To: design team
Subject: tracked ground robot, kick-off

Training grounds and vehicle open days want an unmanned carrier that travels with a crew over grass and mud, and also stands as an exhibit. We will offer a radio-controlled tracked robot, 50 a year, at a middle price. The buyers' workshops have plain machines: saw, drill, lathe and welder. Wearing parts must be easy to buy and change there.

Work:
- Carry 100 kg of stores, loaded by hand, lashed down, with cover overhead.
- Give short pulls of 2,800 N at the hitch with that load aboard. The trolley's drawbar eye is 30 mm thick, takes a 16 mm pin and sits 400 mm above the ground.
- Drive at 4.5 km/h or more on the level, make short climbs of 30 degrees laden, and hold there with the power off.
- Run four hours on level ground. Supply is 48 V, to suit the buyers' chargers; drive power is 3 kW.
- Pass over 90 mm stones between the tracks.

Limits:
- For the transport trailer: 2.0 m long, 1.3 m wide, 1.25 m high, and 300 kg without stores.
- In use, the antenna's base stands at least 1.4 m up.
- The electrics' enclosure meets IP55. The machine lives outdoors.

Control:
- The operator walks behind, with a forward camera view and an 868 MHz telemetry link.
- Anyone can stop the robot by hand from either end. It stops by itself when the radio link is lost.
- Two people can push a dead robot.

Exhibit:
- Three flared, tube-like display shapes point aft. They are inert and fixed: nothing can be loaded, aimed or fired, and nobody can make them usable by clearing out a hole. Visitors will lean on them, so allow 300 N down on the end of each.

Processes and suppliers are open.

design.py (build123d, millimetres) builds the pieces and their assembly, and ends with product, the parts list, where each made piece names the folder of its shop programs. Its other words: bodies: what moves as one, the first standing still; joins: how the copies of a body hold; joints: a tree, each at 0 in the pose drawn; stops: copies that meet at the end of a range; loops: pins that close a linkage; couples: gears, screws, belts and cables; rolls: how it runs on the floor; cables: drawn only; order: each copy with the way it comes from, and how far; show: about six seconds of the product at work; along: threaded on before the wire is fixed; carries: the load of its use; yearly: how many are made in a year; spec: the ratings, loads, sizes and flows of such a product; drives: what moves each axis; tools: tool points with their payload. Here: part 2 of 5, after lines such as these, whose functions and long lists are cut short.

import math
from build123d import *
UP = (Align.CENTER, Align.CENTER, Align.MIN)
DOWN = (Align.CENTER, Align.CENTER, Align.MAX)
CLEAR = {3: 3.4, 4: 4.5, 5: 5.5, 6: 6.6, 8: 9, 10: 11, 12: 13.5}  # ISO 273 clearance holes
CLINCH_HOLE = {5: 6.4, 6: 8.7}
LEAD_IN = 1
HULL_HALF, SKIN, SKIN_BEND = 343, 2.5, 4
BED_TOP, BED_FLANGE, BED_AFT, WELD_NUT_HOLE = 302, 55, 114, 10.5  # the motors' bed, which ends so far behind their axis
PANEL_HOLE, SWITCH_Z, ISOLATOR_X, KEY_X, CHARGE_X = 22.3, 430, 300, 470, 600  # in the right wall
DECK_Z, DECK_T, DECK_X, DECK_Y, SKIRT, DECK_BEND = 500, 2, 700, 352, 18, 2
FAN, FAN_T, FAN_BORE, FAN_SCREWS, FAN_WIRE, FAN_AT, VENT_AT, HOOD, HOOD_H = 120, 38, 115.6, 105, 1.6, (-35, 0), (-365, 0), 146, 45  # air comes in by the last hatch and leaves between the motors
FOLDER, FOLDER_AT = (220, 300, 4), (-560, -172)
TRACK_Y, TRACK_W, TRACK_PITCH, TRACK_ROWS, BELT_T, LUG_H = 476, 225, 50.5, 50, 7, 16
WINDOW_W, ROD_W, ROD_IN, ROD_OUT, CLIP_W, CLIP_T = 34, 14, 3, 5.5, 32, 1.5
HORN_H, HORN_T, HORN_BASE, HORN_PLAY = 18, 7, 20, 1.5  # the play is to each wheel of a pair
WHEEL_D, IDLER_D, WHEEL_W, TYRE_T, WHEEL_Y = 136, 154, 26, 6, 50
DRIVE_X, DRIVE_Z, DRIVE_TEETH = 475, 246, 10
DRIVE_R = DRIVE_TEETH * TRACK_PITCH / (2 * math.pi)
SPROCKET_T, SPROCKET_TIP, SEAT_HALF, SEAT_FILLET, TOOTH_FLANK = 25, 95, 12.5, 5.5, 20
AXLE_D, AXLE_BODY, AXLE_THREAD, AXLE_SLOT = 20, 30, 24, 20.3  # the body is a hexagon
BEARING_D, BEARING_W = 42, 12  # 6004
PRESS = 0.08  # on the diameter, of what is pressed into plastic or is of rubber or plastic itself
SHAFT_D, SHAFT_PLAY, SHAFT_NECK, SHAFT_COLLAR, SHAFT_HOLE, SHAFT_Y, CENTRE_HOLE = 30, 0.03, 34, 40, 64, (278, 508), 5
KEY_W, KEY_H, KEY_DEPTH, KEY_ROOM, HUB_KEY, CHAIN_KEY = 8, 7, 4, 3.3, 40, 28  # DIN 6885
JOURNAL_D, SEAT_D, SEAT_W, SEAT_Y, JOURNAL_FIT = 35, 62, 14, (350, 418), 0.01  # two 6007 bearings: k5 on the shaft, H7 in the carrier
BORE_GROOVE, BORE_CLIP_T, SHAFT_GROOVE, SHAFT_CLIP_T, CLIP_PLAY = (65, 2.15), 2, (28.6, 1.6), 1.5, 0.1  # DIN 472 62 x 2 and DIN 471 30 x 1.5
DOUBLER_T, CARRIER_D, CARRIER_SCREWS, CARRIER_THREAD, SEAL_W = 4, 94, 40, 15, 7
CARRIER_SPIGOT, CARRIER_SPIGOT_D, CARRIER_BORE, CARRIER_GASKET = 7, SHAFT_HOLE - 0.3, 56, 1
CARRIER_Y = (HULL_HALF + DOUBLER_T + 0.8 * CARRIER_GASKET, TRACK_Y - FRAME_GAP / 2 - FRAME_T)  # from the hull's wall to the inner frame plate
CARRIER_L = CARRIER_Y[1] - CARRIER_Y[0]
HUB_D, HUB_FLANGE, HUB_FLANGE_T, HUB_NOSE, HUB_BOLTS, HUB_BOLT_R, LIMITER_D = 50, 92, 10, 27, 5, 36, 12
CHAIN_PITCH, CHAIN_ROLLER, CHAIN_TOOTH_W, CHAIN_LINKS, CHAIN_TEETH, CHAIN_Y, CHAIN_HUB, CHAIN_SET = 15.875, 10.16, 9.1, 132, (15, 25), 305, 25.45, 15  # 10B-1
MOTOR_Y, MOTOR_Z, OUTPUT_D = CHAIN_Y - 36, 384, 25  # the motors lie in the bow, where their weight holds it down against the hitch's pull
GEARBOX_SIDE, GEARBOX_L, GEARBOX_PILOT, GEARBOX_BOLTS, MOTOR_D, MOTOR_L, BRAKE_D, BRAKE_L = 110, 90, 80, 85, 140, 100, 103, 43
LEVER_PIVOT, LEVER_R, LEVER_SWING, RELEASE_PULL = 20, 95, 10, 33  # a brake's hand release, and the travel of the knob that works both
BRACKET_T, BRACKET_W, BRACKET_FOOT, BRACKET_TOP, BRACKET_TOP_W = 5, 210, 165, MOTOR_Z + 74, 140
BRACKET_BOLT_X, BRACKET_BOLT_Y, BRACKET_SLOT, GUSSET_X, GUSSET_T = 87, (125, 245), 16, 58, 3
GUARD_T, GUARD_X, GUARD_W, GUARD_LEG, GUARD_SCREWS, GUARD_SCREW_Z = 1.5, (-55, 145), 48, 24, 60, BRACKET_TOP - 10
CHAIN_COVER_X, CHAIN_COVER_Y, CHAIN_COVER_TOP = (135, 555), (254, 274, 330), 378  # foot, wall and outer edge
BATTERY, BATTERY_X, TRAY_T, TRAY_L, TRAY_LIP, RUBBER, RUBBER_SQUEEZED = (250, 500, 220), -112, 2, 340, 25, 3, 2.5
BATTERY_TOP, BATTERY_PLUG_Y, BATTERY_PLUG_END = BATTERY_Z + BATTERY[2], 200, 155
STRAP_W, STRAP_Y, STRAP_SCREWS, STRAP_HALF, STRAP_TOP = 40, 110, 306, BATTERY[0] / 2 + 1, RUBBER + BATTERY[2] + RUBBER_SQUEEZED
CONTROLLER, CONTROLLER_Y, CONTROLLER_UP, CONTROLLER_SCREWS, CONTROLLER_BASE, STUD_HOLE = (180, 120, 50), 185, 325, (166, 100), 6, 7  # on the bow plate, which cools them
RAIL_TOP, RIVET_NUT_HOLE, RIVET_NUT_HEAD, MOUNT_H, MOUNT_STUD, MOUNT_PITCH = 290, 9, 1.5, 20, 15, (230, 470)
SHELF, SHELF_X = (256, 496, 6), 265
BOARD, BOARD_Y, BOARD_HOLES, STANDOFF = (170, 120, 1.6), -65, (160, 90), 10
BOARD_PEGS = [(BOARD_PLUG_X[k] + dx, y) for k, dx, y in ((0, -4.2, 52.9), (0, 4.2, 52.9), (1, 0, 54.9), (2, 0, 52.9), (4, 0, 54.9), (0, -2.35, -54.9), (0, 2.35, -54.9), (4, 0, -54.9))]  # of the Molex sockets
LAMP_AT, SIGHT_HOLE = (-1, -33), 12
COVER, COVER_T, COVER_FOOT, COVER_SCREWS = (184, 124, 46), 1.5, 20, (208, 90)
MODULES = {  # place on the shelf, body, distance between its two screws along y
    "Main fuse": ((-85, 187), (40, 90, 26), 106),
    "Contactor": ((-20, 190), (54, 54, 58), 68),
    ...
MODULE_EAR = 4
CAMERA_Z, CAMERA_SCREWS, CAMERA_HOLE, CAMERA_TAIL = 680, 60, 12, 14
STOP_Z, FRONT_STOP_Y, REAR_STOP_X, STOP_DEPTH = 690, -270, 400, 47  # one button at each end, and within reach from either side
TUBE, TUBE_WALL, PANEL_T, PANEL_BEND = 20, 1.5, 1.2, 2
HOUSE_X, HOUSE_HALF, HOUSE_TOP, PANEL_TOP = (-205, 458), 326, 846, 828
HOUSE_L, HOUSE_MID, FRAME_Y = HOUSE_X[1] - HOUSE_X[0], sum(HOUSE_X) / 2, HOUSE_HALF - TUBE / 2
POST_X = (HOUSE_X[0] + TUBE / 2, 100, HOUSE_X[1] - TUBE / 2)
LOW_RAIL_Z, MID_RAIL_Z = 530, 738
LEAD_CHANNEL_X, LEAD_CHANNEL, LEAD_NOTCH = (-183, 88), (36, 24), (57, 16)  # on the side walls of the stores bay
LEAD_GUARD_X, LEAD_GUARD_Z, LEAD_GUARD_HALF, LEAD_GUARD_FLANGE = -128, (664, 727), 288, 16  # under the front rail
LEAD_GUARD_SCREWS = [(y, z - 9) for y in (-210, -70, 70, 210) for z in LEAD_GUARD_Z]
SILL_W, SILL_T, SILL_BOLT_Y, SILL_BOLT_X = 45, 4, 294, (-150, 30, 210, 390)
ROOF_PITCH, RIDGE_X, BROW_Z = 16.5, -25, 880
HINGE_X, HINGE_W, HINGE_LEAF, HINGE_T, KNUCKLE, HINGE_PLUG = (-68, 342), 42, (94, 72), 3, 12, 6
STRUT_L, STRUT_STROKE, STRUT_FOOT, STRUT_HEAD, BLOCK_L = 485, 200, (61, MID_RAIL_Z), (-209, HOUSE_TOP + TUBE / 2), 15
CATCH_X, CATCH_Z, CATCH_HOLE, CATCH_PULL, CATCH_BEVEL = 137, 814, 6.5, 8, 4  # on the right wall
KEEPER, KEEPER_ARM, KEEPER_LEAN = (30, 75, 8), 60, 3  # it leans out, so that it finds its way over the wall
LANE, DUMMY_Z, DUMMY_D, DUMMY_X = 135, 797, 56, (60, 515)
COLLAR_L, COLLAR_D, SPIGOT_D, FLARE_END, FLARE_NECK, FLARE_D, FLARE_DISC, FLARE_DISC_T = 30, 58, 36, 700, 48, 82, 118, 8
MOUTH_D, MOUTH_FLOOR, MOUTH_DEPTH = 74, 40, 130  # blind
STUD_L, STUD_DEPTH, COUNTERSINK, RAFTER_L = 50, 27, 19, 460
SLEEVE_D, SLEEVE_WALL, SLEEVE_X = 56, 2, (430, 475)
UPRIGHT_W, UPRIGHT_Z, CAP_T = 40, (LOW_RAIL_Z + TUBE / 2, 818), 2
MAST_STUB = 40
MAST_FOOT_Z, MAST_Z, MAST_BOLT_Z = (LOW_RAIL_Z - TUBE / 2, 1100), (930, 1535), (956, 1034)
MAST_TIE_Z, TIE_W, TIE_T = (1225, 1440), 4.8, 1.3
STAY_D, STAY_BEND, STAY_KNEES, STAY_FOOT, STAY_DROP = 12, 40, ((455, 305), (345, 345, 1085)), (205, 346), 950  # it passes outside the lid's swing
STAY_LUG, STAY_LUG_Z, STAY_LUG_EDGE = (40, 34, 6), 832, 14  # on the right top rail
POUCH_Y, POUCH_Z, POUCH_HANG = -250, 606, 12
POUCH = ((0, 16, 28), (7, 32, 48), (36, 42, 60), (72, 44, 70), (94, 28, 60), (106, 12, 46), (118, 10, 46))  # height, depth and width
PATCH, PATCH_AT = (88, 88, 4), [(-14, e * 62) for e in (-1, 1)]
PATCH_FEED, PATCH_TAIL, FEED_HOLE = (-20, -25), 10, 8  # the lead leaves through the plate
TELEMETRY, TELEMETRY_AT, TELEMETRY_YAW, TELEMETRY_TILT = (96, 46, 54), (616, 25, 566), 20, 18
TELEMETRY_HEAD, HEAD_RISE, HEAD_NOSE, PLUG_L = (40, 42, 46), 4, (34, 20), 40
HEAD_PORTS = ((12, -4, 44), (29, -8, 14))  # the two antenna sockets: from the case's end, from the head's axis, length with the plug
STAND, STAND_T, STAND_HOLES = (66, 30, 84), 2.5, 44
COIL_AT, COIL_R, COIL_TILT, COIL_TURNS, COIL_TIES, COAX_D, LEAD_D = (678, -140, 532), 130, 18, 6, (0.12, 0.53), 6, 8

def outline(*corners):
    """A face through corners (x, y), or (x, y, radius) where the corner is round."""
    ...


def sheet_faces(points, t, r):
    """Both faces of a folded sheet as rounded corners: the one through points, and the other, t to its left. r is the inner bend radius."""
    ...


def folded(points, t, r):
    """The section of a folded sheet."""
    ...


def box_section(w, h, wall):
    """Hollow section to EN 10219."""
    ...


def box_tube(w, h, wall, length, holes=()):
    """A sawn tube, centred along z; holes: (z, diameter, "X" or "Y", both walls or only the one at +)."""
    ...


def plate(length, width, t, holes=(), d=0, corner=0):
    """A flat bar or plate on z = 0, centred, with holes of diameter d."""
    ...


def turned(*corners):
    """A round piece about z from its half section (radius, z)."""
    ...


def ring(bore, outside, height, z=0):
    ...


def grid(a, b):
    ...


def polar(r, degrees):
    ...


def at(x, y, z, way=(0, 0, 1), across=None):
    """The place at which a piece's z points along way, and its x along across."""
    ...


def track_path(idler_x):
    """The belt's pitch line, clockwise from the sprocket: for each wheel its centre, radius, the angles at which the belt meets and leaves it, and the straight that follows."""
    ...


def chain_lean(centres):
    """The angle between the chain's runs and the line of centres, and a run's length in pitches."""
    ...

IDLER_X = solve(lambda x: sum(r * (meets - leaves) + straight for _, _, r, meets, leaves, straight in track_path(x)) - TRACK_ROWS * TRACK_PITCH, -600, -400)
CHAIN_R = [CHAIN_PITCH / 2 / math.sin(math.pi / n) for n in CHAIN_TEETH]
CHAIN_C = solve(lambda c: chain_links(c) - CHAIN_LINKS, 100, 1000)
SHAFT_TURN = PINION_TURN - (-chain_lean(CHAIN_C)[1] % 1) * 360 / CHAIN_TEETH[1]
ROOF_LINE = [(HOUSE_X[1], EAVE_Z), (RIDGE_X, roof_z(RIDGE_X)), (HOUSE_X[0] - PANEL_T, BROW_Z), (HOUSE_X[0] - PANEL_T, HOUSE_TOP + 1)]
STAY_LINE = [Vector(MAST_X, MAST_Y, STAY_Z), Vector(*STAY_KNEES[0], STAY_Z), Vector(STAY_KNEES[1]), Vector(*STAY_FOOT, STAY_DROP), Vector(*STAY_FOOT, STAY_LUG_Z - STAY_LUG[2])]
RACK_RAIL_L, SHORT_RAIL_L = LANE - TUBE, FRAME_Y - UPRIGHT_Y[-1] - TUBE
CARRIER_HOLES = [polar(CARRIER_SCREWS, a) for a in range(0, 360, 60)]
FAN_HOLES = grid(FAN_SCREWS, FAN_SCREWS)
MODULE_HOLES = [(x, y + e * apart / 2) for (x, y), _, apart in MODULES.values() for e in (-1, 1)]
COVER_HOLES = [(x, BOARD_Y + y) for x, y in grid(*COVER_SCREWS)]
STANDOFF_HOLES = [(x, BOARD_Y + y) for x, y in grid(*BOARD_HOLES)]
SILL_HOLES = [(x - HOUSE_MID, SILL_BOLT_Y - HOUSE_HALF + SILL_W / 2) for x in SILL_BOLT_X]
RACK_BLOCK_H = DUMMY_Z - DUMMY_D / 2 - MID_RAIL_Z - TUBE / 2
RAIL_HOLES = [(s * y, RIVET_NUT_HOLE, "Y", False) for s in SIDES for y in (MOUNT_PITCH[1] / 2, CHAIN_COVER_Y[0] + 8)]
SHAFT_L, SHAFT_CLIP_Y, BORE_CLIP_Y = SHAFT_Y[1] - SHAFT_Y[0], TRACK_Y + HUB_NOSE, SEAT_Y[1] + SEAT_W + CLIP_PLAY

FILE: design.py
CARRIER_FLOOR, CARRIER_GROOVE, CARRIER_CORE = SEAT_Y[0] - CARRIER_Y[0], BORE_CLIP_Y - CARRIER_Y[0], CARRIER_THREAD + 2


def make_bearing_carrier():
    """One bore of 62 H7 takes both bearings and the 35 x 62 x 7 seal, so that the seal is true to the shaft; its spigot sits in the hull's wall."""
    spigot, rim, seat, bore = CARRIER_SPIGOT_D / 2, CARRIER_D / 2, SEAT_D / 2, CARRIER_BORE / 2
    tapped = turned((0, 0), (3, 0), (3, -CARRIER_THREAD), (2.5, -CARRIER_THREAD), (2.5, -CARRIER_CORE), (0, -CARRIER_CORE - 1.5))
    with BuildPart() as carrier:
        add(turned((bore, -CARRIER_SPIGOT), (spigot - LEAD_IN, -CARRIER_SPIGOT), (spigot, LEAD_IN - CARRIER_SPIGOT), (spigot, 0), (rim, 0), (rim, CARRIER_L - 0.5), (rim - 0.5, CARRIER_L),
                   (seat + 0.5, CARRIER_L), (seat, CARRIER_L - LEAD_IN), (seat, CARRIER_FLOOR), (bore, CARRIER_FLOOR)))
        with Locations((0, 0, CARRIER_GROOVE)):
            Cylinder(BORE_GROOVE[0] / 2, BORE_GROOVE[1], align=UP, mode=Mode.SUBTRACT)
        with Locations(*[at(x, y, z, (0, 0, way)) for x, y in CARRIER_HOLES for z, way in ((0, -1), (CARRIER_L, 1))]):
            add(tapped, mode=Mode.SUBTRACT)
    return carrier.part


def make_carrier_gasket():
    with BuildPart() as gasket:
        with BuildSketch():
            Circle(CARRIER_D / 2)
            Circle(SHAFT_HOLE / 2 + 0.5, mode=Mode.SUBTRACT)
            with Locations(*CARRIER_HOLES):
                Circle(CLEAR[6] / 2, mode=Mode.SUBTRACT)
        extrude(amount=CARRIER_GASKET)
    return gasket.part


def make_motor_bracket():
    """Its foot lies flat on the bed under the motor, and slides in slots to set the chain's slack; it takes the gearbox's 80 pilot and four M8."""
    top, axis, half = BRACKET_TOP - BED_TOP, MOTOR_Z - BED_TOP, BRACKET_W / 2
    with BuildPart() as bracket:
        with BuildSketch(Plane.YZ):
            add(folded([(-BRACKET_FOOT, 0), (BRACKET_T, 0), (BRACKET_T, top)], BRACKET_T, BRACKET_T))
        extrude(amount=half, both=True)
        with BuildSketch(Plane.XZ):
            add(outline((half, 25), (half, top), (BRACKET_TOP_W / 2, top), (BRACKET_TOP_W / 2, 60, 30)))
            mirror(about=Plane.YZ)
            with Locations((0, axis)):
                Circle(GEARBOX_PILOT / 2 + 0.15)
                with GridLocations(GEARBOX_BOLTS, GEARBOX_BOLTS, 2, 2):
                    Circle(CLEAR[8] / 2)
            with Locations(*[(e * GUARD_SCREWS / 2, GUARD_SCREW_Z - BED_TOP) for e in (-1, 1)]):
                Circle(CLEAR[5] / 2)
        extrude(amount=-BRACKET_T, mode=Mode.SUBTRACT)
        with BuildSketch():
            with Locations(*[(e * BRACKET_BOLT_X, y - MOTOR_Y) for e in (-1, 1) for y in BRACKET_BOLT_Y]):
                SlotCenterToCenter(BRACKET_SLOT, CLEAR[8])
            with Locations((0, -BRACKET_FOOT / 2 - 3)):
                RectangleRounded(2 * GUSSET_X - 20, BRACKET_FOOT - 40, 15)
        extrude(amount=BRACKET_T, mode=Mode.SUBTRACT)
    return bracket.part


def make_bracket_gusset():
    """It braces the bracket's face beside the gearbox, and runs on as a low rib under the motor's flank."""
    top, end = MOTOR_Z - BED_TOP + GEARBOX_SIDE / 2, BRACKET_T - BRACKET_FOOT
    with BuildPart() as gusset:
        with BuildSketch(Plane.YZ):
            add(outline((end, BRACKET_T), (0, BRACKET_T, BRACKET_T), (0, top), (-12, top), (8 - GEARBOX_L, 38, 10), (end, 16)))
        extrude(amount=GUSSET_T / 2, both=True)
    return gusset.part


def chain_guard(side):
    """Keeps hands and cables off the pinion."""
    with BuildPart() as guard:
        with BuildSketch(Plane.YZ.offset(GUARD_X[0])):
            add(folded([(GUARD_W, -GUARD_LEG), (GUARD_W, 0), (0, 0), (0, -GUARD_LEG)], GUARD_T, PANEL_BEND))
        extrude(amount=GUARD_X[1] - GUARD_X[0])
        with Locations(*[at(e * GUARD_SCREWS / 2, 0, GUARD_SCREW_Z - BRACKET_TOP - 4, (0, 1, 0)) for e in (-1, 1)]):
            Cylinder(CLINCH_HOLE[5] / 2, GUARD_T, align=UP, mode=Mode.SUBTRACT)
        if side < 0:
            mirror(about=Plane.XZ, mode=Mode.REPLACE)
    return guard.part


def make_left_chain_guard():
    return chain_guard(-1)


def make_right_chain_guard():
    return chain_guard(1)


CHAIN_COVER_MID = sum(CHAIN_COVER_X) / 2
RAIL_X = [SHELF_X + e * MOUNT_PITCH[0] / 2 for e in (-1, 1)]


def make_chain_cover():
    """Walls the chain off from the electrics; each side uses two of its four holes."""
    (foot, wall, edge), top = (y - RAIL_HOLES[-1][0] for y in CHAIN_COVER_Y), CHAIN_COVER_TOP - RAIL_TOP - RIVET_NUT_HEAD
    with BuildPart() as cover:
        with BuildSketch(Plane.YZ):
            add(folded([(foot, 0), (wall + GUARD_T, 0), (wall + GUARD_T, top), (edge, top)], GUARD_T, PANEL_BEND))
        extrude(amount=CHAIN_COVER_MID - CHAIN_COVER_X[0], both=True)
        with Locations(*[(e * (x - CHAIN_COVER_MID), 0) for x in RAIL_X for e in (-1, 1)]):
            Cylinder(CLEAR[6] / 2, GUARD_T, align=UP, mode=Mode.SUBTRACT)
    return cover.part


# Electrics


def make_battery_mat():
    return plate(*BATTERY[:2], RUBBER, corner=8)


def make_battery_strap():
    half, top = STRAP_HALF, STRAP_TOP
    with BuildPart() as strap:
        with BuildSketch(Plane.XZ):
            add(folded([(-TRAY_L / 2, 0), (-half, 0), (-half, top), (half, top), (half, 0), (TRAY_L / 2, 0)], TRAY_T, DECK_BEND))
        extrude(amount=STRAP_W / 2, both=True)
        with GridLocations(STRAP_SCREWS, 0, 2, 1):
            Cylinder(CLEAR[6] / 2, TRAY_T, align=UP, mode=Mode.SUBTRACT)
    return strap.part


def make_strap_pad():
    return plate(BATTERY[0] - 20, STRAP_W, RUBBER, corner=3)


def make_shelf():
    with BuildPart() as shelf:
        add(plate(*SHELF, grid(*MOUNT_PITCH), CLEAR[6], 10))
        with Locations(*MODULE_HOLES, *COVER_HOLES):
            Cylinder(2, SHELF[2], align=UP, mode=Mode.SUBTRACT)
        with Locations(*STANDOFF_HOLES):
            Cylinder(1.5, SHELF[2], align=UP, mode=Mode.SUBTRACT)
    return shelf.part


def make_board():
    with BuildPart() as board:
        add(plate(*BOARD, grid(*BOARD_HOLES), 3.2))
        with Locations(*BOARD_PEGS):
            Cylinder(1.5, BOARD[2], align=UP, mode=Mode.SUBTRACT)
    return board.part


def make_board_cover():
    half, top = COVER[0] / 2, COVER[2]
    with BuildPart() as cover:
        with BuildSketch(Plane.XZ):
            add(folded([(-half - COVER_FOOT, 0), (-half, 0), (-half, top), (half, top), (half, 0), (half + COVER_FOOT, 0)], COVER_T, PANEL_BEND))
        extrude(amount=COVER[1] / 2, both=True)
        with GridLocations(*COVER_SCREWS, 2, 2):
            Cylinder(CLEAR[4] / 2, COVER_T, align=UP, mode=Mode.SUBTRACT)
        with Locations((*LAMP_AT, top)):
            Cylinder(SIGHT_HOLE / 2, 4 * COVER_T, mode=Mode.SUBTRACT)  # the board's service lamp shows through it
    return cover.part


# Housing and lid


def make_sill():
    return plate(HOUSE_L, SILL_W, SILL_T, SILL_HOLES, CLEAR[8])


POST_L, CROSS_RAIL_L = HOUSE_TOP - TUBE - DECK_Z - SILL_T, 2 * (HOUSE_HALF - TUBE)


def make_post():
    return box_tube(TUBE, TUBE, TUBE_WALL, POST_L)


def make_top_rail():
    return box_tube(TUBE, TUBE, TUBE_WALL, HOUSE_L)


def make_cross_rail():
    return box_tube(TUBE, TUBE, TUBE_WALL, CROSS_RAIL_L)


def side_panel_outline(*tabs):
    front, rear, foot = HOUSE_X[0], HOUSE_X[1] - 4, DECK_Z + 1
    return outline((front + 30, foot), (rear - 40, foot), (rear - 40, foot + 12), (rear, foot + 12), (rear, PANEL_TOP), *tabs, (front, PANEL_TOP), (front, foot + 12), (front + 30, foot + 12))


def make_side_panel():
    """The left one; its two tabs carry the hinges' pull into the top rail."""
    half, high = HINGE_W / 2 + 6, HOUSE_TOP - 4
    with BuildPart() as panel:
        with BuildSketch(Plane.XZ):
            add(side_panel_outline(*[corner for x in HINGE_X[::-1] for corner in ((x + half, PANEL_TOP), (x + half, high), (x - half, high), (x - half, PANEL_TOP))]))
        extrude(amount=PANEL_T / 2, both=True)
    return panel.part


def make_right_side_panel():
    with BuildPart() as panel:
        with BuildSketch(Plane.XZ):
            add(side_panel_outline())
            with Locations((REAR_STOP_X, STOP_Z)):
                Circle(PANEL_HOLE / 2, mode=Mode.SUBTRACT)
            with Locations((CATCH_X, CATCH_Z)):
                Circle(CATCH_HOLE / 2, mode=Mode.SUBTRACT)
        extrude(amount=PANEL_T / 2, both=True)
    return panel.part


def make_front_panel():
    low, high = DECK_Z + 1, MID_RAIL_Z + TUBE / 2 - 4
    with BuildPart() as panel:
        with BuildSketch(Plane.YZ):
            with Locations((0, (low + high) / 2)):
                Rectangle(2 * HOUSE_HALF - 8, high - low)
            with Locations((0, CAMERA_Z)):
                Circle(CAMERA_HOLE / 2, mode=Mode.SUBTRACT)  # the camera's cable sleeve
                with GridLocations(CAMERA_SCREWS, 0, 2, 1):
                    Circle(CLINCH_HOLE[5] / 2, mode=Mode.SUBTRACT)
            with Locations(*LEAD_GUARD_SCREWS):
                Circle(CLEAR[5] / 2, mode=Mode.SUBTRACT)
            with Locations((FRONT_STOP_Y, STOP_Z)):
                Circle(PANEL_HOLE / 2, mode=Mode.SUBTRACT)
        extrude(amount=-PANEL_T)
    return panel.part


def make_lead_guard():
    """Keeps the stores off the front stop button's contacts and off the leads behind the front panel."""
    front, (low, high) = HOUSE_X[0], LEAD_GUARD_Z
    with BuildPart() as guard:
        with BuildSketch(Plane.XZ):
            add(folded([(front + GUARD_T, low - LEAD_GUARD_FLANGE), (front + GUARD_T, low), (LEAD_GUARD_X, low), (LEAD_GUARD_X, high), (front, high), (front, high - LEAD_GUARD_FLANGE)], GUARD_T, PANEL_BEND))
        extrude(amount=LEAD_GUARD_HALF, both=True)
        with Locations(*[at(front, y, z, (1, 0, 0)) for y, z in LEAD_GUARD_SCREWS]):
            Cylinder(CLINCH_HOLE[5] / 2, GUARD_T, align=UP, mode=Mode.SUBTRACT)
    return guard.part


def make_lead_channel():
    """Covers a lead on a side wall; through the notch in front the lead turns in behind the guard."""
    (front, rear), (depth, height) = LEAD_CHANNEL_X, LEAD_CHANNEL
    with BuildPart() as channel:
        with BuildSketch(Plane.YZ.offset(front)):
            add(folded([(0, height / 2), (-depth, height / 2), (-depth, -height / 2), (0, -height / 2)], GUARD_T, PANEL_BEND))
        extrude(amount=rear - front)
        with Locations((front, -depth, 0)):
            Box(LEAD_NOTCH[0], 4, LEAD_NOTCH[1], align=(Align.MIN, Align.CENTER, Align.CENTER), mode=Mode.SUBTRACT)
    return channel.part


def make_upright():
    return box_tube(UPRIGHT_W, TUBE, TUBE_WALL, UPRIGHT_Z[1] - UPRIGHT_Z[0])


def make_upright_cap():
    return plate(UPRIGHT_W, TUBE, CAP_T, corner=2 * TUBE_WALL)


def make_rack_rail():
    return box_tube(TUBE, TUBE, TUBE_WALL, RACK_RAIL_L)


def make_short_rack_rail():
    return box_tube(TUBE, TUBE, TUBE_WALL, SHORT_RAIL_L)


def make_rack_block():
    return plate(TUBE, TUBE, RACK_BLOCK_H, [(0, 0)], 8)


def make_tapped_block():
    return plate(TUBE, TUBE, BLOCK_L, [(0, 0)], 6)


def make_rack_sleeve():
    return ring(SLEEVE_D - 2 * SLEEVE_WALL, SLEEVE_D, SLEEVE_X[1] - SLEEVE_X[0])


def make_lid_side_rail():
    return box_tube(TUBE, TUBE, TUBE_WALL, HOUSE_L - 2 * TUBE)


def make_lid_cross_rail():
    return box_tube(TUBE, TUBE, TUBE_WALL, 2 * HOUSE_HALF)


def make_rafter():
    """Both ends are cut plumb."""
    with BuildPart() as rafter:
        extrude(box_section(TUBE, TUBE, TUBE_WALL), amount=RAFTER_L + TUBE, both=True)
        c, s = polar(1, ROOF_PITCH)
        split(bisect_by=Plane((0, 0, 0), z_dir=(s, 0, c)))
        split(bisect_by=Plane((0, 0, RAFTER_L), z_dir=(-s, 0, -c)))
    return rafter.part


def make_gable():
    under = sheet_faces(ROOF_LINE, PANEL_T, PANEL_BEND)[1]
    with BuildPart() as gable:
        with BuildSketch(Plane.XZ):
            add(outline(*under, (under[0][0], HOUSE_TOP + 1)))
        extrude(amount=PANEL_T / 2, both=True)
    return gable.part


def make_roof():
    with BuildPart() as roof:
        with BuildSketch(Plane.XZ):
            add(folded(ROOF_LINE, PANEL_T, PANEL_BEND))
        extrude(amount=HOUSE_HALF + PANEL_T, both=True)
    return roof.part


def make_stay():
    """Braces the mast's foot to the right wall, and leaves the lid free."""
    with BuildPart() as stay:
        with BuildLine() as path:
            FilletPolyline(*STAY_LINE, radius=STAY_BEND)
        with BuildSketch(Plane(STAY_LINE[0], z_dir=STAY_LINE[1] - STAY_LINE[0])):
            Circle(STAY_D / 2)
        sweep(path=path.line)
    return stay.part


def make_stay_lug():
    length, width, t = STAY_LUG
    with BuildPart() as lug:
        with BuildSketch():
            add(outline((-length / 2, STAY_LUG_EDGE - width), (length / 2, STAY_LUG_EDGE - width), (STAY_D, STAY_LUG_EDGE, 10), (-STAY_D, STAY_LUG_EDGE, 10)))
            Circle(STAY_D / 2 + 0.15, mode=Mode.SUBTRACT)
        extrude(amount=t)
    return lug.part


KEEPER_HOLE = (0, KEEPER[1] / 2 - KEEPER_ARM)


def make_lid_keeper():
    """Reaches down from the lid over the right wall, and carries the catch."""
    return plate(*KEEPER, [KEEPER_HOLE], 10, 5)


MAST_FOOT_MID, POLE_MID = sum(MAST_FOOT_Z) / 2, sum(MAST_Z) / 2
MAST_FOOT_HOLES = [(z - MAST_FOOT_MID, CLEAR[6], "Y", True) for z in MAST_BOLT_Z]
POLE_HOLES = [(z - POLE_MID, CLEAR[6], "Y", True) for z in MAST_BOLT_Z]


def make_mast_foot():
    return box_tube(TUBE, TUBE, TUBE_WALL, MAST_FOOT_Z[1] - MAST_FOOT_Z[0], MAST_FOOT_HOLES)


def make_mast_stub():
    """Holds the mast's foot off the frame, so that the lid passes it."""
    return box_tube(TUBE, TUBE, TUBE_WALL, MAST_STUB)


def make_mast_cap():
    return plate(TUBE, TUBE, CAP_T, corner=2 * TUBE_WALL)


def make_mast_pole():
    return box_tube(TUBE, TUBE, TUBE_WALL, MAST_Z[1] - MAST_Z[0], POLE_HOLES)


# Display dummies: solid plastic, with no bore

DUMMY_L, FLARE_L = DUMMY_X[1] - DUMMY_X[0], FLARE_END - DUMMY_X[1]


def make_dummy_bar():
    with BuildPart() as bar:
        add(turned((0, 0), (DUMMY_D / 2, 0), (DUMMY_D / 2, DUMMY_L), (6, DUMMY_L), (6, DUMMY_L - STUD_DEPTH), (5.1, DUMMY_L - STUD_DEPTH), (5.1, DUMMY_L - STUD_DEPTH - 6), (0, DUMMY_L - STUD_DEPTH - 9)))
        with Locations(*[at(0, DUMMY_D / 2, x - DUMMY_X[0], (0, 1, 0)) for x in POST_X[1:]]):
            CounterSinkHole(CLEAR[8] / 2, COUNTERSINK / 2, DUMMY_D + 1, 90)
    return bar.part


def collar_corners():
    r, bore = COLLAR_D / 2, SPIGOT_D / 2 + 0.1
    return [(bore, 0), (r - 1, 0), (r, 1), (r, 8), (r - 4, 8), (r - 4, 13), (r - 1, 13), (r - 1, 20), (r - 4, 20), (r - 4, COLLAR_L - 1), (r - 5, COLLAR_L), (bore, COLLAR_L)]


def make_dummy_collar():
    return turned(*collar_corners())


def flare_corners():
    """The outside, from the spigot to the mouth."""
    back, disc = FLARE_L - FLARE_DISC_T, FLARE_DISC / 2
    return [(SPIGOT_D / 2 - LEAD_IN, 0.5), (SPIGOT_D / 2, 0.5 + LEAD_IN), (SPIGOT_D / 2, COLLAR_L), (FLARE_NECK / 2, COLLAR_L), (FLARE_D / 2, back), (disc - 1.5, back), (disc, back + 1.5), (disc, FLARE_L - 1.5), (disc - 1.5, FLARE_L)]


def mouth_corners():
    """The blind mouth."""
    return [(MOUTH_D / 2 + 2, FLARE_L), (MOUTH_D / 2, FLARE_L - 2), (MOUTH_FLOOR / 2, FLARE_L - MOUTH_DEPTH), (0, FLARE_L - MOUTH_DEPTH)]


def make_dummy_flare():
    return turned(*flare_corners(), *mouth_corners(), (0, STUD_DEPTH + 9), (5.1, STUD_DEPTH + 6), (5.1, STUD_DEPTH), (6, STUD_DEPTH), (6, 0.5))


# Bought: track and wheels


def track_rows():
    """The place of each cross rod: x along the belt, z outward. The rods lie in the sprocket's seats."""
    path, rows = track_path(IDLER_X), []
    first = (path[0][3] - math.radians(SHAFT_TURN + 180 / DRIVE_TEETH)) * DRIVE_R % TRACK_PITCH
    for k in range(TRACK_ROWS):
        s = first + k * TRACK_PITCH
        for x, z, r, meets, leaves, straight in path:
            wrap = r * (meets - leaves)
            if s <= wrap + straight:
                angle, on = meets - min(s, wrap) / r, max(s - wrap, 0)
                c, n = math.cos(angle), math.sin(angle)
                rows.append(at(x + r * c + on * n, 0, z + r * n - on * c, (c, 0, n), (n, 0, -c)))
                break
            s -= wrap + straight
    return rows


def belt_loop(out):
    """What a line that runs so far outside the pitch line encloses."""
    spot = lambda x, z, r, angle: Vector(x + (r + out) * math.cos(angle), z + (r + out) * math.sin(angle))
    arcs = [Edge.make_three_point_arc(*(spot(x, z, r, a) for a in (meets, (meets + leaves) / 2, leaves))) for x, z, r, meets, leaves, _ in track_path(IDLER_X)]
    return Face(Wire([e for a, b in zip(arcs, arcs[1:] + arcs[:1]) for e in (a, Edge.make_line(a @ 1, b @ 0))]))


def make_track():
    """Two rubber bands on cross rods, with a row of windows between them and three chevron lugs on each side; every row has two guide horns."""
    start, step = WINDOW_W / 2 + 2, (TRACK_W - WINDOW_W - 6) / 12
    behind = [(-8 if k % 2 else 1.5, start + k * step) for k in range(7)]
    ahead = [p for k in range(7) for p in ([(-2, start + k * step - 2.5), (11, start + k * step - 2), (11, start + k * step + 2), (-2, start + k * step + 2.5)] if k % 2 else [(6, start + k * step)])]
    with BuildPart() as row:
        with Locations((0, 0, -ROD_IN)):
            Box(ROD_W, TRACK_W - 1, ROD_IN + ROD_OUT, align=UP)
        with BuildSketch():
            add(outline(*behind, *ahead[::-1]))
            mirror(about=Plane.XZ)
        extrude(amount=BELT_T / 2 + LUG_H)
        with BuildSketch(Plane.XZ), Locations((0, (ROD_OUT - ROD_IN) / 2)):  # the steel clip that the sprocket drives
            RectangleRounded(ROD_W + 2 * CLIP_T, ROD_IN + ROD_OUT + 2 * CLIP_T, CLIP_T)
        extrude(amount=CLIP_W / 2, both=True)
    with BuildPart() as horns:  # they run between the paired wheels and keep the track on in a turn
        with BuildSketch(Plane.XZ.offset(WHEEL_Y - WHEEL_W / 2 - HORN_PLAY - HORN_T)):
            add(outline((-HORN_BASE / 2, 0), (-HORN_BASE / 4, -BELT_T / 2 - HORN_H), (HORN_BASE / 4, -BELT_T / 2 - HORN_H), (HORN_BASE / 2, 0)))
        extrude(amount=HORN_T)
        mirror(about=Plane.XZ)
    with BuildPart() as track:
        with BuildSketch(Plane.XZ.offset(WINDOW_W / 2), Plane.XZ.offset(-TRACK_W / 2)):
            add(belt_loop(BELT_T / 2))
            add(belt_loop(-BELT_T / 2), mode=Mode.SUBTRACT)
        extrude(amount=(TRACK_W - WINDOW_W) / 2)
        with Locations(*track_rows()):
            add(row.part)
        with Locations(*track_rows()):
            add(horns.part)
    return track.part


def wheel_disc(d, windows):
    """A moulded wheel with a shouldered seat and a circlip groove for a 6004 bearing; +z is its outer side."""
    rim, half, seat, groove = d / 2 - TYRE_T, WHEEL_W / 2, (BEARING_D - PRESS) / 2, BEARING_W / 2 + 1.85
    with BuildPart() as disc:
        add(turned((18.5, -10), (27, -10), (28, 2, 2), (rim - 6, 2, 2), (rim - 5, -half), (rim, -half), (rim, half), (rim - 5, half), (rim - 7, 8.5, 2), (29, 8.5, 2), (27, 12), (seat + 0.6, 12), (seat, 11),
                   (seat, groove), (22.25, groove), (22.25, BEARING_W / 2), (seat, BEARING_W / 2), (seat, -BEARING_W / 2), (18.5, -BEARING_W / 2)))
        if windows:
            with BuildSketch(), PolarLocations(0, windows):
                add(outline((27, 0, 2.5), (rim - 10, -0.19 * rim, 5), (rim - 10, 0.19 * rim, 5)))
            extrude(amount=half, mode=Mode.SUBTRACT)
    return disc.part


def tyre(d):
    r, half = d / 2, WHEEL_W / 2
    return turned((r - TYRE_T, -half), (r, -half, 3), (r, half, 3), (r - TYRE_T, half))


def make_spoked_wheel():
    return wheel_disc(WHEEL_D, 10)


def make_plain_wheel():
    return wheel_disc(WHEEL_D, 0)


def make_idler_wheel():
    return wheel_disc(IDLER_D, 10)


def make_spoked_wheel_tyre():
    return tyre(WHEEL_D)


def make_plain_wheel_tyre():
    return tyre(WHEEL_D)


def make_idler_wheel_tyre():
    return tyre(IDLER_D)


def make_bearing_inner_ring():
    return ring(AXLE_D, 27, BEARING_W)


def make_bearing_outer_ring():
    return turned((13.6, 0.3), (18, 0.3), (18, 0), (BEARING_D / 2, 0), (BEARING_D / 2, BEARING_W), (18, BEARING_W), (18, BEARING_W - 0.3), (13.6, BEARING_W - 0.3))


def circlip(groove, t, wide, lug, gap, inside):
    """As fitted, its gap toward -y; wide: across the ring opposite the gap."""
    r, way = groove / 2, -1 if inside else 1
    with BuildPart() as clip:
        with BuildSketch():
            with Locations((0, 0 if inside else 0.2 * wide)):
                Circle(r if inside else r + 0.8 * wide)
            with Locations((0, -0.2 * wide if inside else 0)):
                Circle(r - 0.8 * wide if inside else r, mode=Mode.SUBTRACT)
            with Locations((0, -r - way * (lug + 1.5) / 2)):
                Rectangle(gap + 10, lug - 1.5)
            Rectangle(gap, groove, align=(Align.CENTER, Align.MAX), mode=Mode.SUBTRACT)
            with Locations((0, -r - way * (lug + 1.5) / 2)), GridLocations(gap + 5, 0, 2, 1):
                Circle(1.25, mode=Mode.SUBTRACT)
        extrude(amount=t)
    return clip.part


def make_circlip():
    return circlip(44.5, 1.75, 4.1, 6.1, 7.1, inside=True)


# Bought: drive


def ball_row(play):
    return Torus(24.25, 3.95 + play, mode=Mode.PRIVATE).moved(Pos(0, 0, SEAT_W / 2))  # balls and cage as one ring


def make_shaft_bearing_inner_ring():
    with BuildPart() as race:
        add(ring(JOURNAL_D, 43.7, SEAT_W))
        add(ball_row(0.03), mode=Mode.SUBTRACT)
    return race.part


def make_shaft_bearing_outer_ring():
    with BuildPart() as race:
        add(turned((21.95, 0.3), (26.6, 0.3), (26.6, 0), (SEAT_D / 2, 0), (SEAT_D / 2, SEAT_W), (26.6, SEAT_W), (26.6, SEAT_W - 0.3), (21.95, SEAT_W - 0.3)))
        add(ball_row(0))
    return race.part


def make_carrier_circlip():
    return circlip(BORE_GROOVE[0], BORE_CLIP_T, 5.5, 7.3, 8.1, inside=True)


def make_shaft_circlip():
    return circlip(SHAFT_GROOVE[0], SHAFT_CLIP_T, 3.5, 5.2, 3, inside=False)


def make_shaft_seal():
    r, out = (JOURNAL_D + JOURNAL_FIT) / 2, (SEAT_D + PRESS) / 2  # its ribbed rubber jacket is 0.25 over the seat when free
    return turned((r + 1.5, 0), (out - 0.6, 0), (out, 0.7), (out, 6.3), (out - 0.6, SEAL_W), (out - 2.4, SEAL_W), (out - 2.4, 2), (r + 2.1, 2), (r + 2.5, 6.6), (r + 1.6, 6.6), (r, 5), (r + 1.4, 2), (r, 0.7), (r, 0.3))


def make_compression_limiter():
    return ring(8.4, LIMITER_D + PRESS, SPROCKET_T)  # knurled


def parallel_key(length):
    with BuildPart() as key:
        with BuildSketch():
            SlotOverall(length, KEY_W)
        extrude(amount=KEY_H)
        chamfer(key.faces().sort_by(Axis.Z)[0].edges() + key.faces().sort_by(Axis.Z)[-1].edges(), 0.3)
    return key.part


def make_hub_key():
    return parallel_key(HUB_KEY)


def make_chain_key():
    return parallel_key(CHAIN_KEY)

def chain_sprocket(k, tips, bore, hub):
    """ISO 606 teeth, centred on z = 0; a gap, the keyway and the set screw point along +x."""
    teeth, p, t = CHAIN_TEETH[k], CHAIN_R[k], CHAIN_TOOTH_W / 2
    seat, lean = 0.505 * CHAIN_ROLLER + 0.05, math.radians(65 - 45 / teeth)
    end = (p - seat * math.cos(lean), seat * math.sin(lean))
    tip = (tips / 2 + 1, end[1] + (tips / 2 + 1 - end[0]) / math.tan(lean))
    with BuildPart() as sprocket:
        add(turned((bore / 2, -t), (tips / 2 - 8, -t), (tips / 2, 2 - t), (tips / 2, t - 2), (tips / 2 - 8, t), (hub / 2, t), (hub / 2, CHAIN_HUB), (bore / 2, CHAIN_HUB)))
        with BuildSketch(mode=Mode.PRIVATE) as gap:
            with BuildLine():
                ThreePointArc(end, (p - seat, 0), (end[0], -end[1]))
                Polyline((end[0], -end[1]), (tip[0], -tip[1]), tip, end)
            make_face()
        with BuildSketch(), PolarLocations(0, teeth):
            add(gap.sketch)
        extrude(amount=t, both=True, mode=Mode.SUBTRACT)
        with Locations(((bore / 2 + KEY_ROOM) / 2, 0, 0)):
            Box(bore / 2 + KEY_ROOM, KEY_W, 3 * CHAIN_HUB, mode=Mode.SUBTRACT)
        with Locations(at(0, 0, CHAIN_SET, (1, 0, 0))):
            Cylinder(3, hub, align=UP, mode=Mode.SUBTRACT)
    return sprocket.part


def make_chain_pinion():
    return chain_sprocket(0, 83.2, OUTPUT_D, 57)


def make_chain_wheel():
    return chain_sprocket(1, 133.9, SHAFT_D, 80)


def make_chain():
    """Pinion at the origin, chain wheel on +x."""
    (r1, r2), (n1, n2), (lean, run) = CHAIN_R, CHAIN_TEETH, chain_lean(CHAIN_C)
    wrap, degrees, pins = n2 * (0.5 - lean / math.pi), math.degrees(lean), []
    for s in range(CHAIN_LINKS):
        if s < run:
            pins.append(Vector(*polar(r1, 90 - degrees)) + Vector(*polar(s * CHAIN_PITCH, -degrees)))
        elif s < run + wrap:
            pins.append(Vector(CHAIN_C, 0) + Vector(*polar(r2, 90 - degrees - (s - run) * 360 / n2)))
        elif s < 2 * run + wrap:
            pins.append(Vector(CHAIN_C, 0) + Vector(*polar(r2, degrees - 90)) - Vector(*polar((s - run - wrap) * CHAIN_PITCH, degrees)))
        else:
            pins.append(Vector(*polar(r1, degrees - 90 - (s - 2 * run - wrap) * 360 / n1)))
    links = [Location((p + q) / 2, (0, 0, math.degrees(math.atan2(q.Y - p.Y, q.X - p.X)))) for p, q in zip(pins, pins[1:] + pins[:1])]
    with BuildPart() as chain:
        for places, z, t in ((links[::2], 4.825, 1.8), (links[1::2], 6.7, 1.6)):  # inner and outer plates
            with BuildSketch(Plane.XY.offset(z), Plane.XY.offset(-z - t)), Locations(*places):
                SlotCenterToCenter(CHAIN_PITCH, 14.7)
            extrude(amount=t)
        with Locations(*pins):
            Cylinder(CHAIN_ROLLER / 2, 9.65)
            Cylinder(2.54, 19.6)
    return chain.part


MOTOR_END = -GEARBOX_L - MOTOR_L
PINION_KEY = CHAIN_Y - 11 - MOTOR_Y


def make_gearbox():
    """The output flange lies on z = 0, the shaft points to +z."""
    with BuildPart() as case:
        add(turned((17.55, 5), (GEARBOX_PILOT / 2 - 0.5, 5), (GEARBOX_PILOT / 2, 4.5), (GEARBOX_PILOT / 2, 0), (50, 0), (50, -GEARBOX_L), (10.05, -GEARBOX_L), (10.05, -80), (40, -80), (40, -30), (17.55, -30)))
        with BuildSketch(Plane.XY.offset(-14), Plane.XY.offset(-GEARBOX_L)):
            RectangleRounded(GEARBOX_SIDE, GEARBOX_SIDE, 10)
            Circle(45, mode=Mode.SUBTRACT)
        extrude(amount=14)
        with GridLocations(GEARBOX_BOLTS, GEARBOX_BOLTS, 2, 2):
            Cylinder(4, 14, align=DOWN, mode=Mode.SUBTRACT)
    return case.part


def make_gearbox_output():
    shoulder = CHAIN_Y - CHAIN_HUB - MOTOR_Y
    with BuildPart() as output:
        add(turned((0, -48), (8.5, -48), (8.5, -70), (38, -70), (38, -30.1), (17.5, -30.1), (17.5, shoulder), (OUTPUT_D / 2, shoulder), (OUTPUT_D / 2, 42), (OUTPUT_D / 2 - LEAD_IN, 43), (0, 43)))
        with BuildSketch(Plane.YZ.offset(OUTPUT_D / 2 - KEY_DEPTH)), Locations((0, PINION_KEY)):
            SlotOverall(CHAIN_KEY, KEY_W, rotation=90)
        extrude(amount=KEY_H, mode=Mode.SUBTRACT)
    return output.part


def make_motor_stator():
    with BuildPart() as stator:
        with BuildSketch(Plane.XY.offset(MOTOR_END)):
            Circle(MOTOR_D / 2 - 6)
            with PolarLocations(MOTOR_D / 2 - 4, 24):
                Rectangle(8, 4)  # cooling ribs
        extrude(amount=MOTOR_L)
        with Locations((MOTOR_D / 2 - 10, 0, MOTOR_END + MOTOR_L / 2)):
            Box(28, 44, 76, align=(Align.MIN, Align.CENTER, Align.CENTER))  # terminal box for the phases and the Hall sensors
        with Locations((0, 0, MOTOR_END)):
            Cylinder(10.05, MOTOR_L, align=UP, mode=Mode.SUBTRACT)
        with Locations((0, 0, MOTOR_END + 10)):
            Cylinder(40.5, MOTOR_L - 20, align=UP, mode=Mode.SUBTRACT)
    return stator.part


def make_motor_rotor():
    """Sun pinion, magnet rotor and brake disc on one shaft."""
    front, back = -GEARBOX_L - 10.1, MOTOR_END + 10.1
    return turned((0, -50), (8, -50), (8, -78), (10, -78), (10, front), (40, front), (40, back), (10, back), (10, MOTOR_END - 7), (38, MOTOR_END - 7), (38, MOTOR_END - 13), (7, MOTOR_END - 13), (7, MOTOR_END - 25), (0, MOTOR_END - 25))


def make_brake():
    with BuildPart() as brake:
        add(turned((40, MOTOR_END), (BRAKE_D / 2, MOTOR_END), (BRAKE_D / 2, MOTOR_END - BRAKE_L, 3), (0, MOTOR_END - BRAKE_L), (0, MOTOR_END - 28), (8, MOTOR_END - 28), (8, MOTOR_END - 13.2), (40, MOTOR_END - 13.2)))
        with Locations((-25, 0, MOTOR_END - BRAKE_L)):
            Box(20, 18, 12, align=DOWN)  # plug of the coil and of the lever's switch
        with Locations(*[at(0, e * 44, MOTOR_END - LEVER_PIVOT, (0, e, 0)) for e in (-1, 1)]):
            Cylinder(3.05, 10, align=UP, mode=Mode.SUBTRACT)
    return brake.part


def make_brake_lever():
    """A yoke on two pins; drawn away from the motor, it lifts the armature against its springs."""
    r = BRAKE_D / 2 + 3.5
    with BuildPart() as lever:
        add(ring(2 * r, 2 * r + 6, 12, -6))
        split(bisect_by=Plane.YZ.offset(-6))
        with Locations((r + 1, 0, 0)):
            Box(LEVER_R + 6 - r, 14, 3, align=(Align.MIN, Align.CENTER, Align.CENTER))
        with Locations(*[at(0, e * 45, 0, (0, e, 0)) for e in (-1, 1)]):
            Cylinder(3, r - 44, align=UP)
        with Locations((LEVER_R, 0, 0)):
            Cylinder(1.25, 3, mode=Mode.SUBTRACT)
    return lever.part


RELEASE_TAIL = 50


def make_release_bush():
    return turned((3.05, -RELEASE_TAIL), (4.5, -RELEASE_TAIL), (4.5, -16), (6, -16), (6, 0), (10, 0), (10, 4), (6, 8), (3.05, 8))


def make_release_knob():
    with BuildPart() as knob:
        add(turned((0, 5 - RELEASE_TAIL), (3, 5 - RELEASE_TAIL), (3, 8), (6, 8), (6, 26), (0, 26)))
        with BuildSketch(Plane.XY.offset(24)):
            SlotOverall(56, 14)
        extrude(amount=12)
    return knob.part


# Bought: electrics


def make_battery():
    with BuildPart() as battery:
        add(plate(*BATTERY, corner=10))
        chamfer(battery.edges().group_by(Axis.Z)[-1], 3)
        with Locations((BATTERY_PLUG_END, BATTERY_PLUG_Y, BATTERY[2])):  # touch-proof socket with the harness's plug in it
            Box(110, 54, 26, align=(Align.MAX, Align.CENTER, Align.MIN))
        with Locations((BATTERY[0] / 2 - 10, -BATTERY_PLUG_Y, BATTERY[2])):  # socket of the management board
            Box(24, 16, 16, align=(Align.MAX, Align.CENTER, Align.MIN))
        with BuildSketch(Plane.XZ), Locations((0, BATTERY[2])):  # carrying handle
            RectangleRounded(130, 56, 14)
            RectangleRounded(106, 36, 6, mode=Mode.SUBTRACT)
        extrude(amount=10, both=True)
    return battery.part


STUD_PITCH = 26


def make_motor_controller():
    """Five power studs along its upper edge, two plugs along its lower one."""
    length, width, height = CONTROLLER
    with BuildPart() as controller:
        add(plate(length, width, CONTROLLER_BASE, grid(*CONTROLLER_SCREWS), STUD_HOLE, 5))
        add(plate(length - 28, width - 4, height - 14, corner=6))
        with Locations((0, 35, 0)), GridLocations(STUD_PITCH, 0, 5, 1):
            Cylinder(8, height - 10, align=UP)
            Cylinder(3, height, align=UP)
        with Locations((0, -38, 0)), GridLocations(70, 0, 2, 1):
            Box(30, 14, height - 2, align=UP)
    return controller.part


def module(name, studs=0, plugs=0, round_body=False):
    """A unit on two screw ears, with power studs or plugs in a row on its top."""
    _, (length, width, height), apart = MODULES[name]
    with BuildPart() as unit:
        add(plate(min(length, 30), apart + 12, MODULE_EAR, [(0, e * apart / 2) for e in (-1, 1)], CLEAR[4], 5))
        add(turned((0, 0), (width / 2, 0), (width / 2, height, 3), (0, height)) if round_body else plate(length, width, height, corner=3))
        if studs:
            with GridLocations(0, width / studs, 1, studs):
                Cylinder(min(4, length / 8), height + 14, align=UP)
        if plugs:
            with GridLocations(0, width / plugs, 1, plugs):
                Box(14, 9, height + 8, align=UP)
    return unit.part


def make_main_fuse():
    return module("Main fuse", studs=2)


def make_contactor():
    return module("Contactor", studs=2, round_body=True)


def make_precharge_resistor():
    return module("Precharge resistor", studs=2)


def make_converter():
    return module("Converter", plugs=2)


def make_fuse_box():
    return module("Fuse box", plugs=4)


def make_minus_bar():
    return module("Minus bar", studs=3)


def make_radio():
    return module("Radio", plugs=4)


def make_rubber_mount():
    return turned((0, -MOUNT_STUD), (3, -MOUNT_STUD), (3, 0), (10, 0), (10, MOUNT_H), (3, MOUNT_H), (3, MOUNT_H - 7), (0, MOUNT_H - 7))


def make_standoff():
    with BuildPart() as standoff:
        add(hexagon(5.5, STANDOFF))
        Cylinder(1.5, 6, align=DOWN)
        with Locations((0, 0, STANDOFF)):
            Cylinder(1.5, 6, align=DOWN, mode=Mode.SUBTRACT)
    return standoff.part


def make_stop_button():
    return turned((0, -13), (11, -13), (11, 0), (14.75, 0), (14.75, 11, 1.2), (9.2, 11), (9.2, 5), (0, 5))


def make_stop_button_head():
    return turned((0, 10.2), (9, 10.2), (9, 20), (20, 20, 1.5), (20, 39, 9.5), (0, 39))


def make_stop_button_contacts():
    return turned((0, -STOP_DEPTH), (18, -STOP_DEPTH, 3), (18, -13), (0, -13))  # in their sealed cover


def make_key_switch():
    with BuildPart() as switch:
        add(turned((0, -16), (11, -16), (11, 0), (15, 0), (15, 7.5), (13.5, 9), (9.5, 9), (9.5, 10.5), (0, 10.5)))
        with Locations((0, 11.5, 0)):
            Box(3, 2.4, 1.6, align=DOWN)
        with BuildSketch(Plane.YZ):  # the key
            with Locations((0, 17)):
                Rectangle(8, 14)
            with Locations((0, 32)):
                RectangleRounded(24, 20, 7)
        extrude(amount=1, both=True)
    return switch.part


def make_key_switch_contacts():
    with BuildPart() as contacts:
        with Locations((0, 0, -16)):
            Box(29.5, 29.5, 6, align=DOWN)
            Box(9.7, 40, 29, align=DOWN)
    return contacts.part


def make_isolator():
    with BuildPart() as isolator:
        with Locations((0, 0, -SKIN)):
            Box(56, 56, 40, align=DOWN)
            with GridLocations(30, 0, 2, 1):
                Cylinder(9, 56, align=DOWN)  # studs in their insulating boots
        Cylinder(11, 20)
        with Locations((0, 11.5, -SKIN)):
            Box(3, 2.4, 1.6, align=UP)
        Cylinder(5, 10, align=UP, mode=Mode.SUBTRACT)
    return isolator.part


def make_isolator_handle():
    with BuildPart() as handle:
        with Locations((0, 0, 10)):
            Cylinder(14, 10, align=UP)
        Cylinder(5, 10, align=UP)
        with BuildSketch(Plane.XY.offset(16)):
            SlotOverall(64, 14)
        extrude(amount=18)
    return handle.part


def make_charge_socket():
    return turned((0, -30), (9, -30), (9, -14), (11, -14), (11, 0), (16, 0), (16, 3), (14, 3), (14, 18, 3), (0, 18))


def make_panel_nut():
    with BuildPart() as nut:
        add(hexagon(27, 5))
        Cylinder(11, 5, align=UP, mode=Mode.SUBTRACT)
    return nut.part


def make_cable_gland():
    with BuildPart() as gland:
        add(hexagon(19, 14.5))
        add(turned((0, -7), (8, -7), (8, 0), (9.1, 0), (9.1, 23, 3), (0, 23)))
        Cylinder(4, 60, mode=Mode.SUBTRACT)
    return gland.part


def make_gland_nut():
    with BuildPart() as nut:
        add(hexagon(22, 5))
        Cylinder(8, 5, align=UP, mode=Mode.SUBTRACT)
    return nut.part


def make_fan_frame():
    """The air leaves through the struts, at z = 0."""
    with BuildPart() as frame:
        with Locations((0, 0, 0), (0, 0, FAN_T - 5)):
            add(plate(FAN, FAN, 5, FAN_HOLES, 4.3, 6))
        Cylinder(FAN / 2 - 0.5, FAN_T, align=UP)
        Cylinder(FAN_BORE / 2, FAN_T, align=UP, mode=Mode.SUBTRACT)
        with BuildSketch():
            Circle(27)
            with PolarLocations(0, 2):
                Rectangle(FAN_BORE + 1, 5, rotation=45)
                Rectangle(FAN_BORE + 1, 5, rotation=-45)
        extrude(amount=4.5)
        Cylinder(4, 25, align=UP)
    return frame.part


def make_fan_impeller():
    with BuildPart() as impeller:
        add(turned((4.05, 5), (27, 5), (27, FAN_T - 2, 3), (0, FAN_T - 2), (0, 25.1), (4.05, 25.1)))
        with PolarLocations(0, 5), Locations((40, 0, FAN_T / 2 + 2)):
            Box(31, 32, 1.6, rotation=(40, 0, 0))  # flat blades
    return impeller.part


def make_fan_guard():
    with BuildPart() as guard:
        with BuildSketch():
            for k in range(6):
                Circle(FAN_BORE / 2 - 9 * k + FAN_WIRE / 2)
                Circle(FAN_BORE / 2 - 9 * k - FAN_WIRE / 2, mode=Mode.SUBTRACT)
            with PolarLocations(0, 2, 45, 180):
                Rectangle(FAN_SCREWS * math.sqrt(2), FAN_WIRE)
            with Locations(*FAN_HOLES):
                Circle(CLEAR[4] / 2 + FAN_WIRE)
                Circle(CLEAR[4] / 2, mode=Mode.SUBTRACT)
        extrude(amount=FAN_WIRE)  # its round wire is drawn square
    return guard.part


def make_vent_hood():
    """Air passes under the cap's skirt and over the collar, which keeps water out; the filter mat in the collar is left out."""
    with BuildPart() as hood:
        with Locations((0, 0, 15)):
            add(plate(HOOD, HOOD, HOOD_H - 15, corner=10))
            add(plate(HOOD - 4, HOOD - 4, HOOD_H - 18, corner=8), mode=Mode.SUBTRACT)
        add(plate(HOOD, HOOD, 4, corner=10))
        Cylinder(FAN_BORE / 2 + 2, 25, align=UP)
        Cylinder(FAN_BORE / 2, 25, align=UP, mode=Mode.SUBTRACT)
        with Locations(*FAN_HOLES):
            Cylinder(5, HOOD_H, align=UP)
            Cylinder(2, 12, align=UP, mode=Mode.SUBTRACT)
    return hood.part


def make_camera():
    with BuildPart() as camera:
        add(plate(CAMERA_SCREWS + 14, 30, 4, [(e * CAMERA_SCREWS / 2, 0) for e in (-1, 1)], CLEAR[5], 5))
        add(plate(44, 44, 36, corner=6))
        add(turned((0, 30), (16, 30), (16, 52), (13, 52), (12, 48), (0, 49)))
        Cylinder(CAMERA_HOLE / 2 - 0.3, CAMERA_TAIL, align=DOWN)  # the sleeve that grips its cable
    return camera.part


def make_antenna():
    return turned((0, -10), (3, -10), (3, 0), (9, 0), (9, 36), (5.5, 50), (4, 190, 3), (0, 190))


def make_patch_antenna():
    with BuildPart() as patch:
        add(plate(*PATCH, corner=4))
        chamfer(patch.edges().group_by(Axis.Z)[-1], 1.5)
        with Locations(PATCH_FEED):
            Cylinder(FEED_HOLE / 2 - 0.4, PATCH_TAIL, align=DOWN)  # the sleeve that grips its lead
    return patch.part


def make_telemetry_case():
    """Centred; its head is at -x."""
    length, width, height = TELEMETRY
    with BuildPart() as case:
        Box(length, width, height)
        fillet(case.edges().filter_by(Axis.X), 5)
        chamfer(case.edges().group_by(Axis.X)[-1], 2)
        with BuildSketch(Plane.YZ.offset(length / 2 - 14)):  # the seam of its end cap
            Rectangle(width + 2, height + 2)
            RectangleRounded(width - 1.6, height - 1.6, 4.2, mode=Mode.SUBTRACT)
        extrude(amount=1, mode=Mode.SUBTRACT)
        with Locations((-9, 0, height / 2)), GridLocations(0, 9, 1, 4):  # cooling ribs
            Box(length - 30, 3, 4, align=UP)
        with Locations((6, -width / 2, 4)):  # the pad for its number
            Box(36, 1.6, 32)
        with Locations(at(length / 2, 0, -8, X)):  # its breather
            Cylinder(7, 8, align=UP)
        with Locations(at(0, width / 2, 0, Y)), GridLocations(STAND_HOLES, 0, 2, 1):
            Cylinder(2.5, 10, align=DOWN, mode=Mode.SUBTRACT)
    return case.part


def make_telemetry_head():
    """Stands on the case's end, along z; its sockets point to -y."""
    length, width, height = TELEMETRY_HEAD
    nose, top = HEAD_NOSE[0] / 2, length + HEAD_NOSE[1]
    with BuildPart() as head:
        add(plate(height, width, length, corner=9))
        fillet(head.edges().group_by(Axis.Z)[-1], 3)
        add(turned((0, length), (nose, length), (nose, length + 6), (nose + 2, length + 6), (nose + 2, length + 12), (nose, length + 12), (nose, top, 3), (0, top)))
        for along, up, reach in HEAD_PORTS:
            with Locations(at(up, 4 - width / 2, along, LEFT)):
                add(hexagon(13, 10))
                Cylinder(4.5, reach + 4, align=UP)
        with Locations(at(height / 2, 0, length / 2, X)):  # the channel switch
            Cylinder(6, 8, align=UP)
    return head.part


def make_telemetry_plug():
    """With the boot that grips the lead."""
    return turned((0, 0), (11, 0), (11, 12), (9, 12), (9, 20), (LEAD_D / 2 + 1.5, PLUG_L), (0, PLUG_L))


def make_pouch():
    """Hangs by the eye in its gathered neck."""
    with BuildPart() as pouch:
        for z, depth, width in POUCH:
            with BuildSketch(Plane.XY.offset(z)):
                Ellipse(depth / 2, width / 2)
        loft()
        with Locations((0, 0, MID_RAIL_Z - TUBE / 2 - POUCH_HANG - POUCH_Z)):
            Box(2 * TUBE, TIE_W + 1, 3, align=DOWN, mode=Mode.SUBTRACT)
    return pouch.part


def make_folder():
    return plate(*FOLDER, corner=3)


def make_coil_tie():
    with BuildPart() as tie:
        add(ring(19, 19 + 2 * TIE_T, TIE_W, -TIE_W / 2))
        with Locations((13, 0, 0)):
            Box(5.6, 8, 7.9)
    return tie.part


def tube_tie(tube, beyond):
    """Round a tube and what lies at its +x."""
    with BuildPart() as tie:
        with BuildSketch(), Locations((beyond / 2, 0)):
            RectangleRounded(tube + beyond + 2 * TIE_T, TUBE + 2 * TIE_T, 2 + TIE_T)
            RectangleRounded(tube + beyond, TUBE, 2, mode=Mode.SUBTRACT)
        extrude(amount=TIE_W / 2, both=True)
    return tie.part


def make_mast_tie():
    return tube_tie(TUBE, 6)


def make_pouch_tie():
    return tube_tie(TUBE, POUCH_HANG)


# Bought: fittings and fasteners


def hinge_leaf(way, length, knuckles):
    """The pin runs along x through the origin; the leaf lies at +y and runs down (way -1) or up."""
    wall = KNUCKLE / 2 + 0.5
    with BuildPart() as leaf:
        with Locations((0, wall - HINGE_T / 2, way * (length + 7) / 2)):
            Box(HINGE_W, HINGE_T, length - 7)
        fillet(leaf.edges().filter_by(Axis.Y).group_by(Axis.Z)[0 if way < 0 else -1], 3)
        with Locations(*[at(e * 8, wall, way * z, (0, 1, 0)) for e, z in ((-1, 32), (1, length - 12))]):
            Cylinder(HINGE_PLUG / 2, HINGE_T, align=DOWN, mode=Mode.SUBTRACT)  # plug-weld holes
        for x, width in knuckles:
            with Locations((x, wall - HINGE_T / 2, way * 4)):
                Box(width, HINGE_T, 8)
            with Locations(at(x, 0, 0, (1, 0, 0))):
                Cylinder(KNUCKLE / 2, width)
        with Locations(at(0, 0, 0, (1, 0, 0))):
            Cylinder(3 if way < 0 else 3.05, HINGE_W + 14, mode=Mode.ADD if way < 0 else Mode.SUBTRACT)
    return leaf.part


def make_hinge_lower_leaf():
    return hinge_leaf(-1, HINGE_LEAF[0], [(e * (HINGE_W / 2 - 6), 12) for e in (-1, 1)])


def make_hinge_upper_leaf():
    return hinge_leaf(1, HINGE_LEAF[1], [(0, HINGE_W - 24.4)])


def strut_eye():
    with BuildPart() as eye:
        Cylinder(8, 10, rotation=(0, 90, 0))
        Box(10, 12.8, 20, align=UP)
        Cylinder(4.05, 10, rotation=(0, 90, 0), mode=Mode.SUBTRACT)
    return eye.part


def make_gas_spring_tube():
    """Along +z from its eye; the piston ends its stroke at the rod's guide."""
    with BuildPart() as tube:
        add(turned((0, 20), (9, 20, 3), (9, 262, 1.5), (4.05, 262), (4.05, 248), (7.05, 248), (7.05, 26), (0, 26)))
        add(strut_eye())
    return tube.part


def make_gas_spring_rod():
    piston = STRUT_L - 248
    with BuildPart() as rod:
        add(turned((0, 20), (4, 20), (4, piston), (7, piston), (7, piston + 8), (0, piston + 8)))
        add(strut_eye())
    return rod.part


def make_catch_body():
    with BuildPart() as body:
        add(hexagon(14, 5))
        add(turned((0, -KEEPER[2]), (5, -KEEPER[2]), (5, 16), (0, 16)))
        Cylinder(2.55, 40, mode=Mode.SUBTRACT)
    return body.part


def make_catch_pin():
    """Its bevel faces down, and rides over the wall's edge as the lid shuts."""
    tip, r = -KEEPER[2] - CATCH_PULL, 2.5
    with BuildPart() as pin:
        add(turned((0, tip), (2, tip), (r, tip + 0.5), (r, 16), (6, 16), (6, 24), (10.5, 27), (10.5, 33, 3), (0, 33)))
        with BuildSketch(Plane.YZ):
            add(outline((-r, tip), (CATCH_BEVEL - r, tip), (-r, tip + CATCH_BEVEL)))
        extrude(amount=r, both=True, mode=Mode.SUBTRACT)
    return pin.part


def make_lashing_eye():
    with BuildPart() as eye:
        add(turned(*shank(8, 16), (4, 0), (10, 0), (10, 3), (6, 6), (0, 6)))
        with Locations((0, 0, 18.5)):
            Torus(14, 4, rotation=(90, 0, 0))
    return eye.part
